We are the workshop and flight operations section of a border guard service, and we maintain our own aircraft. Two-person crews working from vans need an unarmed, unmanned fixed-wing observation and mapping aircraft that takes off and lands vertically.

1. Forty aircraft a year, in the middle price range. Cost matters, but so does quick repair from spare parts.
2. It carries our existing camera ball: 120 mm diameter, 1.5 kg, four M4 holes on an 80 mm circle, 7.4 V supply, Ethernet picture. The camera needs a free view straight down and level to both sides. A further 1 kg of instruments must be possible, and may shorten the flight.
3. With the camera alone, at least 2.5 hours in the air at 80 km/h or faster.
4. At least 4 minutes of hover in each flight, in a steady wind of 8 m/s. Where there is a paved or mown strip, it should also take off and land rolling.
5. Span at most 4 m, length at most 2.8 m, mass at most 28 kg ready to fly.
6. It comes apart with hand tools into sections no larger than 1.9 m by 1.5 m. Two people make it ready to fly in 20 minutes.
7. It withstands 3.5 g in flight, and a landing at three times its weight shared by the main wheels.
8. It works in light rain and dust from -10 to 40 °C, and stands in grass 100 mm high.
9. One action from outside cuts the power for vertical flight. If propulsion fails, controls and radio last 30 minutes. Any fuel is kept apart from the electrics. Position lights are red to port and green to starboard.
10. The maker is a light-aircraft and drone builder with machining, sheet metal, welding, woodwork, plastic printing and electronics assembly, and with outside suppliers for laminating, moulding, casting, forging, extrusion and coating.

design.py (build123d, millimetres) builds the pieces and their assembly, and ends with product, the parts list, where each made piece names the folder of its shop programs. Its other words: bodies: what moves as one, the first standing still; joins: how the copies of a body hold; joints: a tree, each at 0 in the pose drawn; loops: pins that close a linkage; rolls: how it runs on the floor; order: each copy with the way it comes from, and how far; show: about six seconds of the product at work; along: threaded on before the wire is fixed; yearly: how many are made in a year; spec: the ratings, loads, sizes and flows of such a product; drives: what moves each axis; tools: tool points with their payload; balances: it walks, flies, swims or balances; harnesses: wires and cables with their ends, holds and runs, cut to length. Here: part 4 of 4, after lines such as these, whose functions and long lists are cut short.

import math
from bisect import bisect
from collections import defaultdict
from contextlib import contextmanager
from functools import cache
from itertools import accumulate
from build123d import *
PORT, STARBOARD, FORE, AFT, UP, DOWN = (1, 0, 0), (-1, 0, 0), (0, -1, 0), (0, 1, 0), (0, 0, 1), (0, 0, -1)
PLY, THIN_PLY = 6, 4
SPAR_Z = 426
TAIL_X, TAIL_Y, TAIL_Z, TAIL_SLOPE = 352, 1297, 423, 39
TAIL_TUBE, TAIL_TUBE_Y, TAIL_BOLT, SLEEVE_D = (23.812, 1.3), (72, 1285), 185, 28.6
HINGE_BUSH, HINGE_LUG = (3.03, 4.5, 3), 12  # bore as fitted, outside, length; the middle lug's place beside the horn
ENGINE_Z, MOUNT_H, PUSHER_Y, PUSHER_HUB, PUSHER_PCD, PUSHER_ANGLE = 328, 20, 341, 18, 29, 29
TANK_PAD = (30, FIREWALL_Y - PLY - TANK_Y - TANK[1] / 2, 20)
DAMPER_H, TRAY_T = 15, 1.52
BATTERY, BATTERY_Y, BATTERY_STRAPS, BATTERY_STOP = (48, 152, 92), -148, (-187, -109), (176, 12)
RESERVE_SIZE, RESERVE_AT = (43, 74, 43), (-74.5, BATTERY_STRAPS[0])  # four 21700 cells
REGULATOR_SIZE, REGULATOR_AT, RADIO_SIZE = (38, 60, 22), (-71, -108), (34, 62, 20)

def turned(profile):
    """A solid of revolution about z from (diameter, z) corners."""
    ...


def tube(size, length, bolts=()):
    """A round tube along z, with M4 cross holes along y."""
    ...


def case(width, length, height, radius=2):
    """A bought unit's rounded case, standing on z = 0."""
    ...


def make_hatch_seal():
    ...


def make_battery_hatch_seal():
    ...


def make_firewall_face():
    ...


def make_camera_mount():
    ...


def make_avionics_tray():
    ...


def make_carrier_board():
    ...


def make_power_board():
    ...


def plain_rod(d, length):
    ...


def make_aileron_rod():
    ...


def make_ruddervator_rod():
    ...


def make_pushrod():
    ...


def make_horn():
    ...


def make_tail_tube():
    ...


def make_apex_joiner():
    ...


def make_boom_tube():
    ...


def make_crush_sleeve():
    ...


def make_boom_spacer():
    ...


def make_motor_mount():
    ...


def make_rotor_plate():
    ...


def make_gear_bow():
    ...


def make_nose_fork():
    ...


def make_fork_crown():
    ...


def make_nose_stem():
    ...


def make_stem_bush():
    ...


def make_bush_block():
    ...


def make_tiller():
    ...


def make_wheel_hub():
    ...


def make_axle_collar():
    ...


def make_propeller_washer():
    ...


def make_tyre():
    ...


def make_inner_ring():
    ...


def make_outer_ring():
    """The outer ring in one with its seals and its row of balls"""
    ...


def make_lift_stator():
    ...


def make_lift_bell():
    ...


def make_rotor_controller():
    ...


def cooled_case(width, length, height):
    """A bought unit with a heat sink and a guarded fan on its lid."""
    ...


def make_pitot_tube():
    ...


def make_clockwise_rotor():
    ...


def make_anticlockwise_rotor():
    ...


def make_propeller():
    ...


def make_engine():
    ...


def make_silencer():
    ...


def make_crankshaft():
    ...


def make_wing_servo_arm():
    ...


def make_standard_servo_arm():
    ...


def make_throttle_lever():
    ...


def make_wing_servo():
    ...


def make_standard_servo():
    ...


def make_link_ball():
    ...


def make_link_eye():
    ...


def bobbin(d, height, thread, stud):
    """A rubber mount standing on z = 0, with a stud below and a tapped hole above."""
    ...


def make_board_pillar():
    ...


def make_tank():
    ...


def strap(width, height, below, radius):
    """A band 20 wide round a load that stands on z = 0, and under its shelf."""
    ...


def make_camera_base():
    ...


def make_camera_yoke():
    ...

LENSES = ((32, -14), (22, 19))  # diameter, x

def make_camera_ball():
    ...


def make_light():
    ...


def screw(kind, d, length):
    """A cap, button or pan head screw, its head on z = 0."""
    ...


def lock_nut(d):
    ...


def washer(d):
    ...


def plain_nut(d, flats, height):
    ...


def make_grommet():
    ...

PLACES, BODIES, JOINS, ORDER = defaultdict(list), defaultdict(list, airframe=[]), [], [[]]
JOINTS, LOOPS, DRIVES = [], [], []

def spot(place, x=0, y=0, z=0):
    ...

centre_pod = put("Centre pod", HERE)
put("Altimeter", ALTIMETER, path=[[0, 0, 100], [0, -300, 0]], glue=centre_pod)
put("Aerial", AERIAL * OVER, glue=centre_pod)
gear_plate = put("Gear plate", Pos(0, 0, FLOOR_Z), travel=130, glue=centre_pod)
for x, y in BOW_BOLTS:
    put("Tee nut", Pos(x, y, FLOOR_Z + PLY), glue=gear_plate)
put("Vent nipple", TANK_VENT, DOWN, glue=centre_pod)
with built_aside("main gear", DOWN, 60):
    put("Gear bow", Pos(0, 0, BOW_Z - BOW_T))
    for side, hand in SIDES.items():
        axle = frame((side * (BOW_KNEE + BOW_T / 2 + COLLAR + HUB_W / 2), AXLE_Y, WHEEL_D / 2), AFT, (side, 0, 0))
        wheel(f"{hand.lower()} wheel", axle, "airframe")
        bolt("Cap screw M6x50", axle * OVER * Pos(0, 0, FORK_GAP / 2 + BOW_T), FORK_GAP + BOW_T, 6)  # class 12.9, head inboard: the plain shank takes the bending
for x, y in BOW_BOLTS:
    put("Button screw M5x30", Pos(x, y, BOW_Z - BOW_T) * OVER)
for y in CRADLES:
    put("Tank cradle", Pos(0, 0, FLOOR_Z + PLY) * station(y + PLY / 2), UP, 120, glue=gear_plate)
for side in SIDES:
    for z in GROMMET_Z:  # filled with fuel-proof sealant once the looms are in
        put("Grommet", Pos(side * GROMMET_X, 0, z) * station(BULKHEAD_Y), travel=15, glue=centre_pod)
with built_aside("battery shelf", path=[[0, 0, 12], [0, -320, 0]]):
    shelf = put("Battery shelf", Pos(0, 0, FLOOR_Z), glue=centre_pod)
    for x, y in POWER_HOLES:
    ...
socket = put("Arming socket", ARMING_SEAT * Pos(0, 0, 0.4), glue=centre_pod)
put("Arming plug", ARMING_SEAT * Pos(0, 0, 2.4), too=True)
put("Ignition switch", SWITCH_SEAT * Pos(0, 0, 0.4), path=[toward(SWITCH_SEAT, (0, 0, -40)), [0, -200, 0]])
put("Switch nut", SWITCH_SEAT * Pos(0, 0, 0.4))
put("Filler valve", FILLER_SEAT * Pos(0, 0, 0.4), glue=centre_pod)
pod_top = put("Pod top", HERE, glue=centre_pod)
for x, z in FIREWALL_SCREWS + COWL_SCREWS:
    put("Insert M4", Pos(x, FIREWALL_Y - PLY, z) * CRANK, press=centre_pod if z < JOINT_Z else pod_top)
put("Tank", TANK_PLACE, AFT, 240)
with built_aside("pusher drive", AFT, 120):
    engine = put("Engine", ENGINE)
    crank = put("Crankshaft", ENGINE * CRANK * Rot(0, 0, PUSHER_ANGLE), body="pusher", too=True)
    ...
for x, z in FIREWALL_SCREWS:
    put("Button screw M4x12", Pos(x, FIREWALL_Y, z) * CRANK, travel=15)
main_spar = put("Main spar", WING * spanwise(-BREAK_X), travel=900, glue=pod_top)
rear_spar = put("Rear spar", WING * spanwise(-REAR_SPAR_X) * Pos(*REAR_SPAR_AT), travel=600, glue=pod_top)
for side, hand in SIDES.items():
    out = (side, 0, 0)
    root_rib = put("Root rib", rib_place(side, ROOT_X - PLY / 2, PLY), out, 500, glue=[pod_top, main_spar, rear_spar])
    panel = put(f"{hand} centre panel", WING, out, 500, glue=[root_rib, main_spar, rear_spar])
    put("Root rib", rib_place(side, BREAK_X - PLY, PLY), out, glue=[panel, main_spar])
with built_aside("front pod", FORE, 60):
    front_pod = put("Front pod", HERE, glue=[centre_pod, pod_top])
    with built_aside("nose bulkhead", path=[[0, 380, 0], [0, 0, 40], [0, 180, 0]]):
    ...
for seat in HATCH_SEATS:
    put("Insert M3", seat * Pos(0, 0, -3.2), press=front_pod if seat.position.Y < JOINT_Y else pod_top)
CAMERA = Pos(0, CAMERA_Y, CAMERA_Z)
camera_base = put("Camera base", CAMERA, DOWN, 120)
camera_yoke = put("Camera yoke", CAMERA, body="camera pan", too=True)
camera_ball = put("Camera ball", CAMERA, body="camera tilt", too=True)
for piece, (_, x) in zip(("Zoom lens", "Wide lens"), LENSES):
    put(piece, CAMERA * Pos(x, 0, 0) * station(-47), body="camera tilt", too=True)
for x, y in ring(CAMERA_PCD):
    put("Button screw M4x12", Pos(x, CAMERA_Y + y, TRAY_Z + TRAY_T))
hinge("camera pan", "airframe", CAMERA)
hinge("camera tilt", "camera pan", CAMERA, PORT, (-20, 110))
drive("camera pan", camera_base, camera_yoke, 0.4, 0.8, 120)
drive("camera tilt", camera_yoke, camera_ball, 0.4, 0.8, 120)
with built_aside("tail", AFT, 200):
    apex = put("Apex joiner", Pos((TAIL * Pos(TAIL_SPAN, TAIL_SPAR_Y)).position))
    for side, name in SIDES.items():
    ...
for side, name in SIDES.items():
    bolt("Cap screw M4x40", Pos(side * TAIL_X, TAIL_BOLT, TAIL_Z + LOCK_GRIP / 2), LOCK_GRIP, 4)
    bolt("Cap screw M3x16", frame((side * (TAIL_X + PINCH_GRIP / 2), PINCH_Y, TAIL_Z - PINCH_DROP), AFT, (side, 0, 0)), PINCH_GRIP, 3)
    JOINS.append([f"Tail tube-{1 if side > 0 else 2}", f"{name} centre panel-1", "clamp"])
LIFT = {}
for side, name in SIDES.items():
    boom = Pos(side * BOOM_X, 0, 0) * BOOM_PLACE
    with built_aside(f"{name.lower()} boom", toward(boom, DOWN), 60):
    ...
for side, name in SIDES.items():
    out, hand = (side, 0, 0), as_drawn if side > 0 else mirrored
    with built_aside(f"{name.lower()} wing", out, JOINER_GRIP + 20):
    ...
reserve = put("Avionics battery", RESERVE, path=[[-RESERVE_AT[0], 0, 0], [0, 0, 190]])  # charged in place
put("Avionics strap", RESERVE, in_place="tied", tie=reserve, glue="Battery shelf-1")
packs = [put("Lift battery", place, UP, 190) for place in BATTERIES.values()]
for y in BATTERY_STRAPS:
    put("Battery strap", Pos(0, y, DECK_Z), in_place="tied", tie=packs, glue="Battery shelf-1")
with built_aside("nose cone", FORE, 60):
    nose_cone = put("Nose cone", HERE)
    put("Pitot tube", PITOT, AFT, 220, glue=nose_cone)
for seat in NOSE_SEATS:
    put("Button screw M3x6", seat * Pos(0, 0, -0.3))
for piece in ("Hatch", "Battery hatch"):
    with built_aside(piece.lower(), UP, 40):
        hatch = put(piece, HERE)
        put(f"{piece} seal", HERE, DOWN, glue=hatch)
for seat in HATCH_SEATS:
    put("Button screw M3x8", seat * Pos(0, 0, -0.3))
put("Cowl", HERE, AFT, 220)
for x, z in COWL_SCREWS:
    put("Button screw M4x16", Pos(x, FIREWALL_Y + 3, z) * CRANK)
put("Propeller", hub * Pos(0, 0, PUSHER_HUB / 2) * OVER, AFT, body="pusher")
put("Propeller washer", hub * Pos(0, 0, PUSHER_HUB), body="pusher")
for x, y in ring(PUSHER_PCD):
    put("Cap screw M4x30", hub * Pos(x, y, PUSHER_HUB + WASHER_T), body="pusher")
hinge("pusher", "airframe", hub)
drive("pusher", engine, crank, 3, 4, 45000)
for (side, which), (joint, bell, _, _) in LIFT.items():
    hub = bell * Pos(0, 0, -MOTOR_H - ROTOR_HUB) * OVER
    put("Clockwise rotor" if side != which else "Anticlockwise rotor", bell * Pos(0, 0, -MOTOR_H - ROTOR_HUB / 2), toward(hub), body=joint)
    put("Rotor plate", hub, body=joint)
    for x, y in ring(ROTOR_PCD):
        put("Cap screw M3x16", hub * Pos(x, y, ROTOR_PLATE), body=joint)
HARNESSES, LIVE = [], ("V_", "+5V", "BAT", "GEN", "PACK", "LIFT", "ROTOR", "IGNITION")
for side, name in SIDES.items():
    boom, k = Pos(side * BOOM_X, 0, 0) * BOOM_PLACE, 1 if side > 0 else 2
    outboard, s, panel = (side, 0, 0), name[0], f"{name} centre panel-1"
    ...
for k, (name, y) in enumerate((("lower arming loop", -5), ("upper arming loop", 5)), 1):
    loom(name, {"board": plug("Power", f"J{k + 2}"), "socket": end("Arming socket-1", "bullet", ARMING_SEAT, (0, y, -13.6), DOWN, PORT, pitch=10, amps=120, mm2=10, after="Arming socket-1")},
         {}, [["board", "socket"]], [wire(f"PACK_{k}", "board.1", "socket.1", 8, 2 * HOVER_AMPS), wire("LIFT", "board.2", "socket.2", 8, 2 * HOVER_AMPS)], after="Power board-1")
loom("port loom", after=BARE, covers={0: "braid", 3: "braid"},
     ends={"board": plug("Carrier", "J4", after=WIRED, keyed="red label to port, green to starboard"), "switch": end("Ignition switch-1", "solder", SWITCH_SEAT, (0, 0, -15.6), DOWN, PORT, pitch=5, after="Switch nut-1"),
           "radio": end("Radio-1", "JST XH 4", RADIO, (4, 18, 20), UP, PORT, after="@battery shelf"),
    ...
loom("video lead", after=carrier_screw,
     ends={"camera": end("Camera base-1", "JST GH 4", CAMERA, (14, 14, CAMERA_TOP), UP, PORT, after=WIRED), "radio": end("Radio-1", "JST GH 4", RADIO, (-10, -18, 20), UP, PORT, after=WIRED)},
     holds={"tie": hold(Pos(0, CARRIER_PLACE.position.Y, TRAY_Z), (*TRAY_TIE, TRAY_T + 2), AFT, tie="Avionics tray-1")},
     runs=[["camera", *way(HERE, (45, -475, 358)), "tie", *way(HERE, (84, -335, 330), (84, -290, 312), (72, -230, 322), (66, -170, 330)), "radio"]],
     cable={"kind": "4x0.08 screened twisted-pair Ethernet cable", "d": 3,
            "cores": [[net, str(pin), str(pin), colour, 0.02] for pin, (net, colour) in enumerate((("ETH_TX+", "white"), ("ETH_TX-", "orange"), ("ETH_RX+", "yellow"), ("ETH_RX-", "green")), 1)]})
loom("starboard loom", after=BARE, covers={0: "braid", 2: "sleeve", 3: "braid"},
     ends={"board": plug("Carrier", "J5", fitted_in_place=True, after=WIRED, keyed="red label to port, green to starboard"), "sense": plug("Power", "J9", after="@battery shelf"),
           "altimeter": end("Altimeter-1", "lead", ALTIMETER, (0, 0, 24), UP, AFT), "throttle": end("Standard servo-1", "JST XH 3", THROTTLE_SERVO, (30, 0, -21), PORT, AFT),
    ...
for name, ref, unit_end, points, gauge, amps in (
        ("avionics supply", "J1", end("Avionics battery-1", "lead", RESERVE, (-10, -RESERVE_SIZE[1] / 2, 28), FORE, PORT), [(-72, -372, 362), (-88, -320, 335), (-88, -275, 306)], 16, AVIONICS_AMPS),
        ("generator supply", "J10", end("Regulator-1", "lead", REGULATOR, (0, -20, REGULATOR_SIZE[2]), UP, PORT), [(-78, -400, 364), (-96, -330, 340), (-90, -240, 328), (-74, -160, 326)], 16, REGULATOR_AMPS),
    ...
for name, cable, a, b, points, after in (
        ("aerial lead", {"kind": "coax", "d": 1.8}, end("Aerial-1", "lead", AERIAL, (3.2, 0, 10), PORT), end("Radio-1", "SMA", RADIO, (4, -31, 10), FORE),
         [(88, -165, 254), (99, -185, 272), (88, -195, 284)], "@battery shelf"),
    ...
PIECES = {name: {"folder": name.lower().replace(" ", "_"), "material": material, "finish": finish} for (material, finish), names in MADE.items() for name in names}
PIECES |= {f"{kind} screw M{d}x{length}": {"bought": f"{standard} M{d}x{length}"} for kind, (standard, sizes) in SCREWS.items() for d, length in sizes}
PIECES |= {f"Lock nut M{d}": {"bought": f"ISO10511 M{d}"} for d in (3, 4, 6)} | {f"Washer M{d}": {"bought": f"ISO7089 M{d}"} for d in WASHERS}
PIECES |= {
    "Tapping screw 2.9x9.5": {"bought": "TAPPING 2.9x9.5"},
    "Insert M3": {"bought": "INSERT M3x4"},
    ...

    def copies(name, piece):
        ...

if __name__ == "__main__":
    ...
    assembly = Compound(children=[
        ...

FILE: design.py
        *copies("Axle collar", make_axle_collar()),  # Axle collar
        *copies("Tail tube", make_tail_tube()),  # Tail tube
        *copies("Gear bow", make_gear_bow()),  # Gear bow
        *copies("Boom tube", make_boom_tube()),  # Boom tube
        *copies("Boom spacer", make_boom_spacer()),  # Boom spacer
        *copies("Crush sleeve", make_crush_sleeve()),  # Crush sleeve
        *copies("Motor mount", make_motor_mount()),  # Motor mount
        *copies("Bush block", make_bush_block()),  # Bush block
        *copies("Tiller", make_tiller()),  # Tiller
        *copies("Wheel hub", make_wheel_hub()),  # Wheel hub
        *copies("Propeller washer", make_propeller_washer()),  # Propeller washer
        *copies("Horn", make_horn()),  # Horn
        *copies("Rotor plate", make_rotor_plate()),  # Rotor plate
        *copies("Apex joiner", make_apex_joiner()),  # Apex joiner
        *copies("Camera mount", make_camera_mount()),  # Camera mount
        *copies("Avionics tray", make_avionics_tray()),  # Avionics tray
        *copies("Aileron rod", make_aileron_rod()),  # Aileron rod
        *copies("Ruddervator rod", make_ruddervator_rod()),  # Ruddervator rod
        *copies("Pushrod", make_pushrod()),  # Pushrod
        *copies("Firewall face", make_firewall_face()),  # Firewall face
        *copies("Nose stem", make_nose_stem()),  # Nose stem
        *copies("Nose fork", make_nose_fork()),  # Nose fork
        *copies("Fork crown", make_fork_crown()),  # Fork crown
        *copies("Stem bush", make_stem_bush()),  # Stem bush
        *copies("Power board", make_power_board()),  # Power board
        *copies("Carrier board", make_carrier_board()),  # Carrier board
        *copies("Cap screw M3x8", screw("Cap", 3, 8)),  # Cap screw M3x8
        *copies("Cap screw M3x16", screw("Cap", 3, 16)),  # Cap screw M3x16
        *copies("Cap screw M4x12", screw("Cap", 4, 12)),  # Cap screw M4x12
        *copies("Cap screw M4x20", screw("Cap", 4, 20)),  # Cap screw M4x20
        *copies("Cap screw M4x30", screw("Cap", 4, 30)),  # Cap screw M4x30
        *copies("Cap screw M4x40", screw("Cap", 4, 40)),  # Cap screw M4x40
        *copies("Cap screw M6x50", screw("Cap", 6, 50)),  # Cap screw M6x50
        *copies("Cap screw M6x70", screw("Cap", 6, 70)),  # Cap screw M6x70
        *copies("Button screw M3x6", screw("Button", 3, 6)),  # Button screw M3x6
        *copies("Button screw M3x8", screw("Button", 3, 8)),  # Button screw M3x8
        *copies("Button screw M3x14", screw("Button", 3, 14)),  # Button screw M3x14
        *copies("Button screw M4x12", screw("Button", 4, 12)),  # Button screw M4x12
        *copies("Button screw M4x16", screw("Button", 4, 16)),  # Button screw M4x16
        *copies("Button screw M5x12", screw("Button", 5, 12)),  # Button screw M5x12
        *copies("Button screw M5x30", screw("Button", 5, 30)),  # Button screw M5x30
        *copies("Lock nut M3", lock_nut(3)),  # Lock nut M3
        *copies("Lock nut M4", lock_nut(4)),  # Lock nut M4
        *copies("Lock nut M6", lock_nut(6)),  # Lock nut M6
        *copies("Washer M4", washer(4)),  # Washer M4
        *copies("Washer M5", washer(5)),  # Washer M5
        *copies("Washer M6", washer(6)),  # Washer M6
        *copies("Tapping screw 2.9x9.5", screw("Tapping", 2.9, 9.5)),  # Tapping screw 2.9x9.5
        *copies("Insert M3", turned([(3, 0), (4, 0), (4, -4), (3, -4)])),  # Insert M3
        *copies("Insert M4", turned([(4, 0), (5, 0), (5, -6), (4, -6)])),  # Insert M4
        *copies("Standoff", tube((4.2, 0.6), 8)),  # Standoff
        *copies("Tiller pin", tube((3, 0.6), 16)),  # Tiller pin
        *copies("Incidence pin", plain_rod(6, 16)),  # Incidence pin
        *copies("Inner ring", make_inner_ring()),  # Inner ring
        *copies("Outer ring", make_outer_ring()),  # Outer ring
        *copies("Switch nut", plain_nut(6, 10, 3.2)),  # Switch nut
        *copies("Nut M3", plain_nut(3, 5.5, 2.4)),  # Nut M3
        *copies("Tyre", make_tyre()),  # Tyre
        *copies("Lift stator", make_lift_stator()),  # Lift stator
        *copies("Lift bell", make_lift_bell()),  # Lift bell
        *copies("Rotor controller", make_rotor_controller()),  # Rotor controller
        *copies("Clockwise rotor", make_clockwise_rotor()),  # Clockwise rotor
        *copies("Anticlockwise rotor", make_anticlockwise_rotor()),  # Anticlockwise rotor
        *copies("Propeller", make_propeller()),  # Propeller
        *copies("Engine", make_engine()),  # Engine
        *copies("Crankshaft", make_crankshaft()),  # Crankshaft
        *copies("Throttle lever", make_throttle_lever()),  # Throttle lever
        *copies("Silencer", make_silencer()),  # Silencer
        *copies("Ignition", case(32, 54, 18)),  # Ignition
        *copies("Engine mount", bobbin(20, MOUNT_H, 5, 7)),  # Engine mount
        *copies("Damper", bobbin(10, DAMPER_H, 3, 9)),  # Damper
        *copies("Gel damper", bobbin(10, DAMPER_H, 3, 9)),  # Gel damper
        *copies("Tank", make_tank()),  # Tank
        *copies("Filler valve", turned([(0, -18), (7, -18), (7, -8), (10, -8), (10, 0), (16, 0), (14, 2), (0, 2.5)])),  # Filler valve
        *copies("Tank pad", case(*TANK_PAD, 1)),  # Tank pad
        *copies("Grommet", make_grommet()),  # Grommet
        *copies("Hatch seal", make_hatch_seal()),  # Hatch seal
        *copies("Battery hatch seal", make_battery_hatch_seal()),  # Battery hatch seal
        *copies("Hinge bush", tube((HINGE_BUSH[1], (HINGE_BUSH[1] - HINGE_BUSH[0]) / 2), HINGE_BUSH[2])),  # Hinge bush
        *copies("Regulator", cooled_case(*REGULATOR_SIZE)),  # Regulator
        *copies("Battery strap", strap(2 * BATTERY[0], BATTERY[2], THIN_PLY, 4)),  # Battery strap
        *copies("Wing servo", make_wing_servo()),  # Wing servo
        *copies("Wing servo arm", make_wing_servo_arm()),  # Wing servo arm
        *copies("Standard servo", make_standard_servo()),  # Standard servo
        *copies("Standard servo arm", make_standard_servo_arm()),  # Standard servo arm
        *copies("Link eye", make_link_eye()),  # Link eye
        *copies("Link ball", make_link_ball()),  # Link ball
        *copies("Camera base", make_camera_base()),  # Camera base
        *copies("Camera yoke", make_camera_yoke()),  # Camera yoke
        *copies("Camera ball", make_camera_ball()),  # Camera ball
        *copies("Zoom lens", plain_rod(LENSES[0][0], 4)),  # Zoom lens
        *copies("Wide lens", plain_rod(LENSES[1][0], 4)),  # Wide lens
        *copies("Lift battery", case(*BATTERY, 4)),  # Lift battery
        *copies("Avionics battery", case(*RESERVE_SIZE, 8)),  # Avionics battery
        *copies("Autopilot", case(44, 38, 22, 1.5)),  # Autopilot
        *copies("Satellite receiver", turned([(0, 0), (54, 0), (54, 11), (46, 15), (0, 16)])),  # Satellite receiver
        *copies("Airspeed sensor", case(18, 24, 12)),  # Airspeed sensor
        *copies("Altimeter", turned([(0, -3.5), (20, -3.5), (20, 0), (26, 0), (26, 24), (0, 24)])),  # Altimeter
        *copies("Radio", cooled_case(*RADIO_SIZE)),  # Radio
        *copies("Aerial", turned([(0, -12), (6.4, -12), (6.4, 0), (11, 0), (9, 8), (5, 12), (4, 52), (0, 54)])),  # Aerial
        *copies("Pitot tube", make_pitot_tube()),  # Pitot tube
        *copies("Port light", make_light()),  # Port light
        *copies("Starboard light", make_light()),  # Starboard light
        *copies("Arming socket", turned([(0, -14), (26, -14), (26, 0), (34, 0), (32, 2), (0, 2)])),  # Arming socket
        *copies("Arming plug", case(22, 11, 6)),  # Arming plug
        *copies("Ignition switch", turned([(0, -16), (13, -16), (13, -3), (6, -3), (6, 5), (2.6, 5), (3.2, 13), (0, 14)])),  # Ignition switch
        *copies("Board pillar", make_board_pillar()),  # Board pillar
        *copies("Tee nut", turned([(5, -PLY), (6.4, -PLY), (6.4, 0), (15, 0), (15, 1.2), (5, 1.2)])),  # Tee nut
        *copies("Vent nipple", turned([(1.6, -1), (9, -1), (9, 0), (5, 0), (5, 8), (3, 8), (3, 12), (1.6, 12)])),  # Vent nipple
        *copies("Avionics strap", strap(RESERVE_SIZE[0], RESERVE_SIZE[2], THIN_PLY, 8)),  # Avionics strap
    ])

ROTORS = {joint: 1 if side == which else -1 for (side, which), (joint, *_) in LIFT.items()}


def surfaces(aileron, port, starboard):
    return {"port aileron servo": aileron, "starboard aileron servo": -aileron, "port ruddervator servo": port, "starboard ruddervator servo": starboard}


product = {
    "name": "Fixed-wing VTOL observation aircraft",
    "yearly": 40,
    "pieces": PIECES,
    "bodies": dict(BODIES),
    "joins": JOINS,
    "joints": sorted(JOINTS, key=lambda joint: joint["on"] != "airframe"),
    "loops": LOOPS,
    "drives": DRIVES,
    "tools": [{"on": camera_base, "at": spot(CAMERA), "payload_kg": 1}],  # beyond the 1.5 kg camera, in place of as much fuel
    "balances": True,  # it flies
    "rolls": {"along": list(FORE), "wheels": [["port wheel", "Tyre-1"], ["starboard wheel", "Tyre-2"], ["nose wheel", "Tyre-3"]]},
    "harnesses": HARNESSES,
    "order": ORDER[0],
    "show": [
        {"move": {**surfaces(20, 25, -25), "steering servo": 30}, "seconds": 0.6},
        {"move": {**surfaces(-20, -25, 25), "steering servo": -30}, "seconds": 0.8},
        {"move": {**surfaces(0, 0, 0), "steering servo": 0, "throttle servo": -38}, "seconds": 0.5},
        {"move": {**{joint: way * 720 for joint, way in ROTORS.items()}, "pusher": 360, "camera tilt": 90}, "seconds": 1.5, "steady": True},
        {"move": {**{joint: way * 1260 for joint, way in ROTORS.items()}, **surfaces(0, 15, 15), "pusher": 1080, "throttle servo": 38, "roll": 300, "camera tilt": 35}, "seconds": 1.3, "steady": True},
        {"move": {**surfaces(12, 0, 0), "pusher": 1980, "roll": 750, "camera pan": 200}, "seconds": 1.7, "steady": True},
    ],
    "spec": {"size": [3500, None, None],
             "hot": {"Engine-1": 200, "Silencer-1": 350, "Silencer-2": 350},
             "grams": 22700,  # an estimate: 24.9 kg at take-off, less 2.2 kg of fuel
             "loads": [{"on": "Motor mount-1", "newtons": 105, "way": list(UP), "at": spot(PLACES["Motor mount"][0])},  # a rotor gives about 100 at its peak torque
                       {"on": "Outer spar-1", "newtons": 200, "way": list(UP), "at": [1280, 0, SPAR_Z]},  # lift beyond the joiner at 3.8 g
                       {"on": "Tail tube-1", "newtons": 35, "way": list(DOWN), "at": [TAIL_X, TAIL_TUBE_Y[1], TAIL_Z]}]},  # half of full elevator at 30 m/s
}
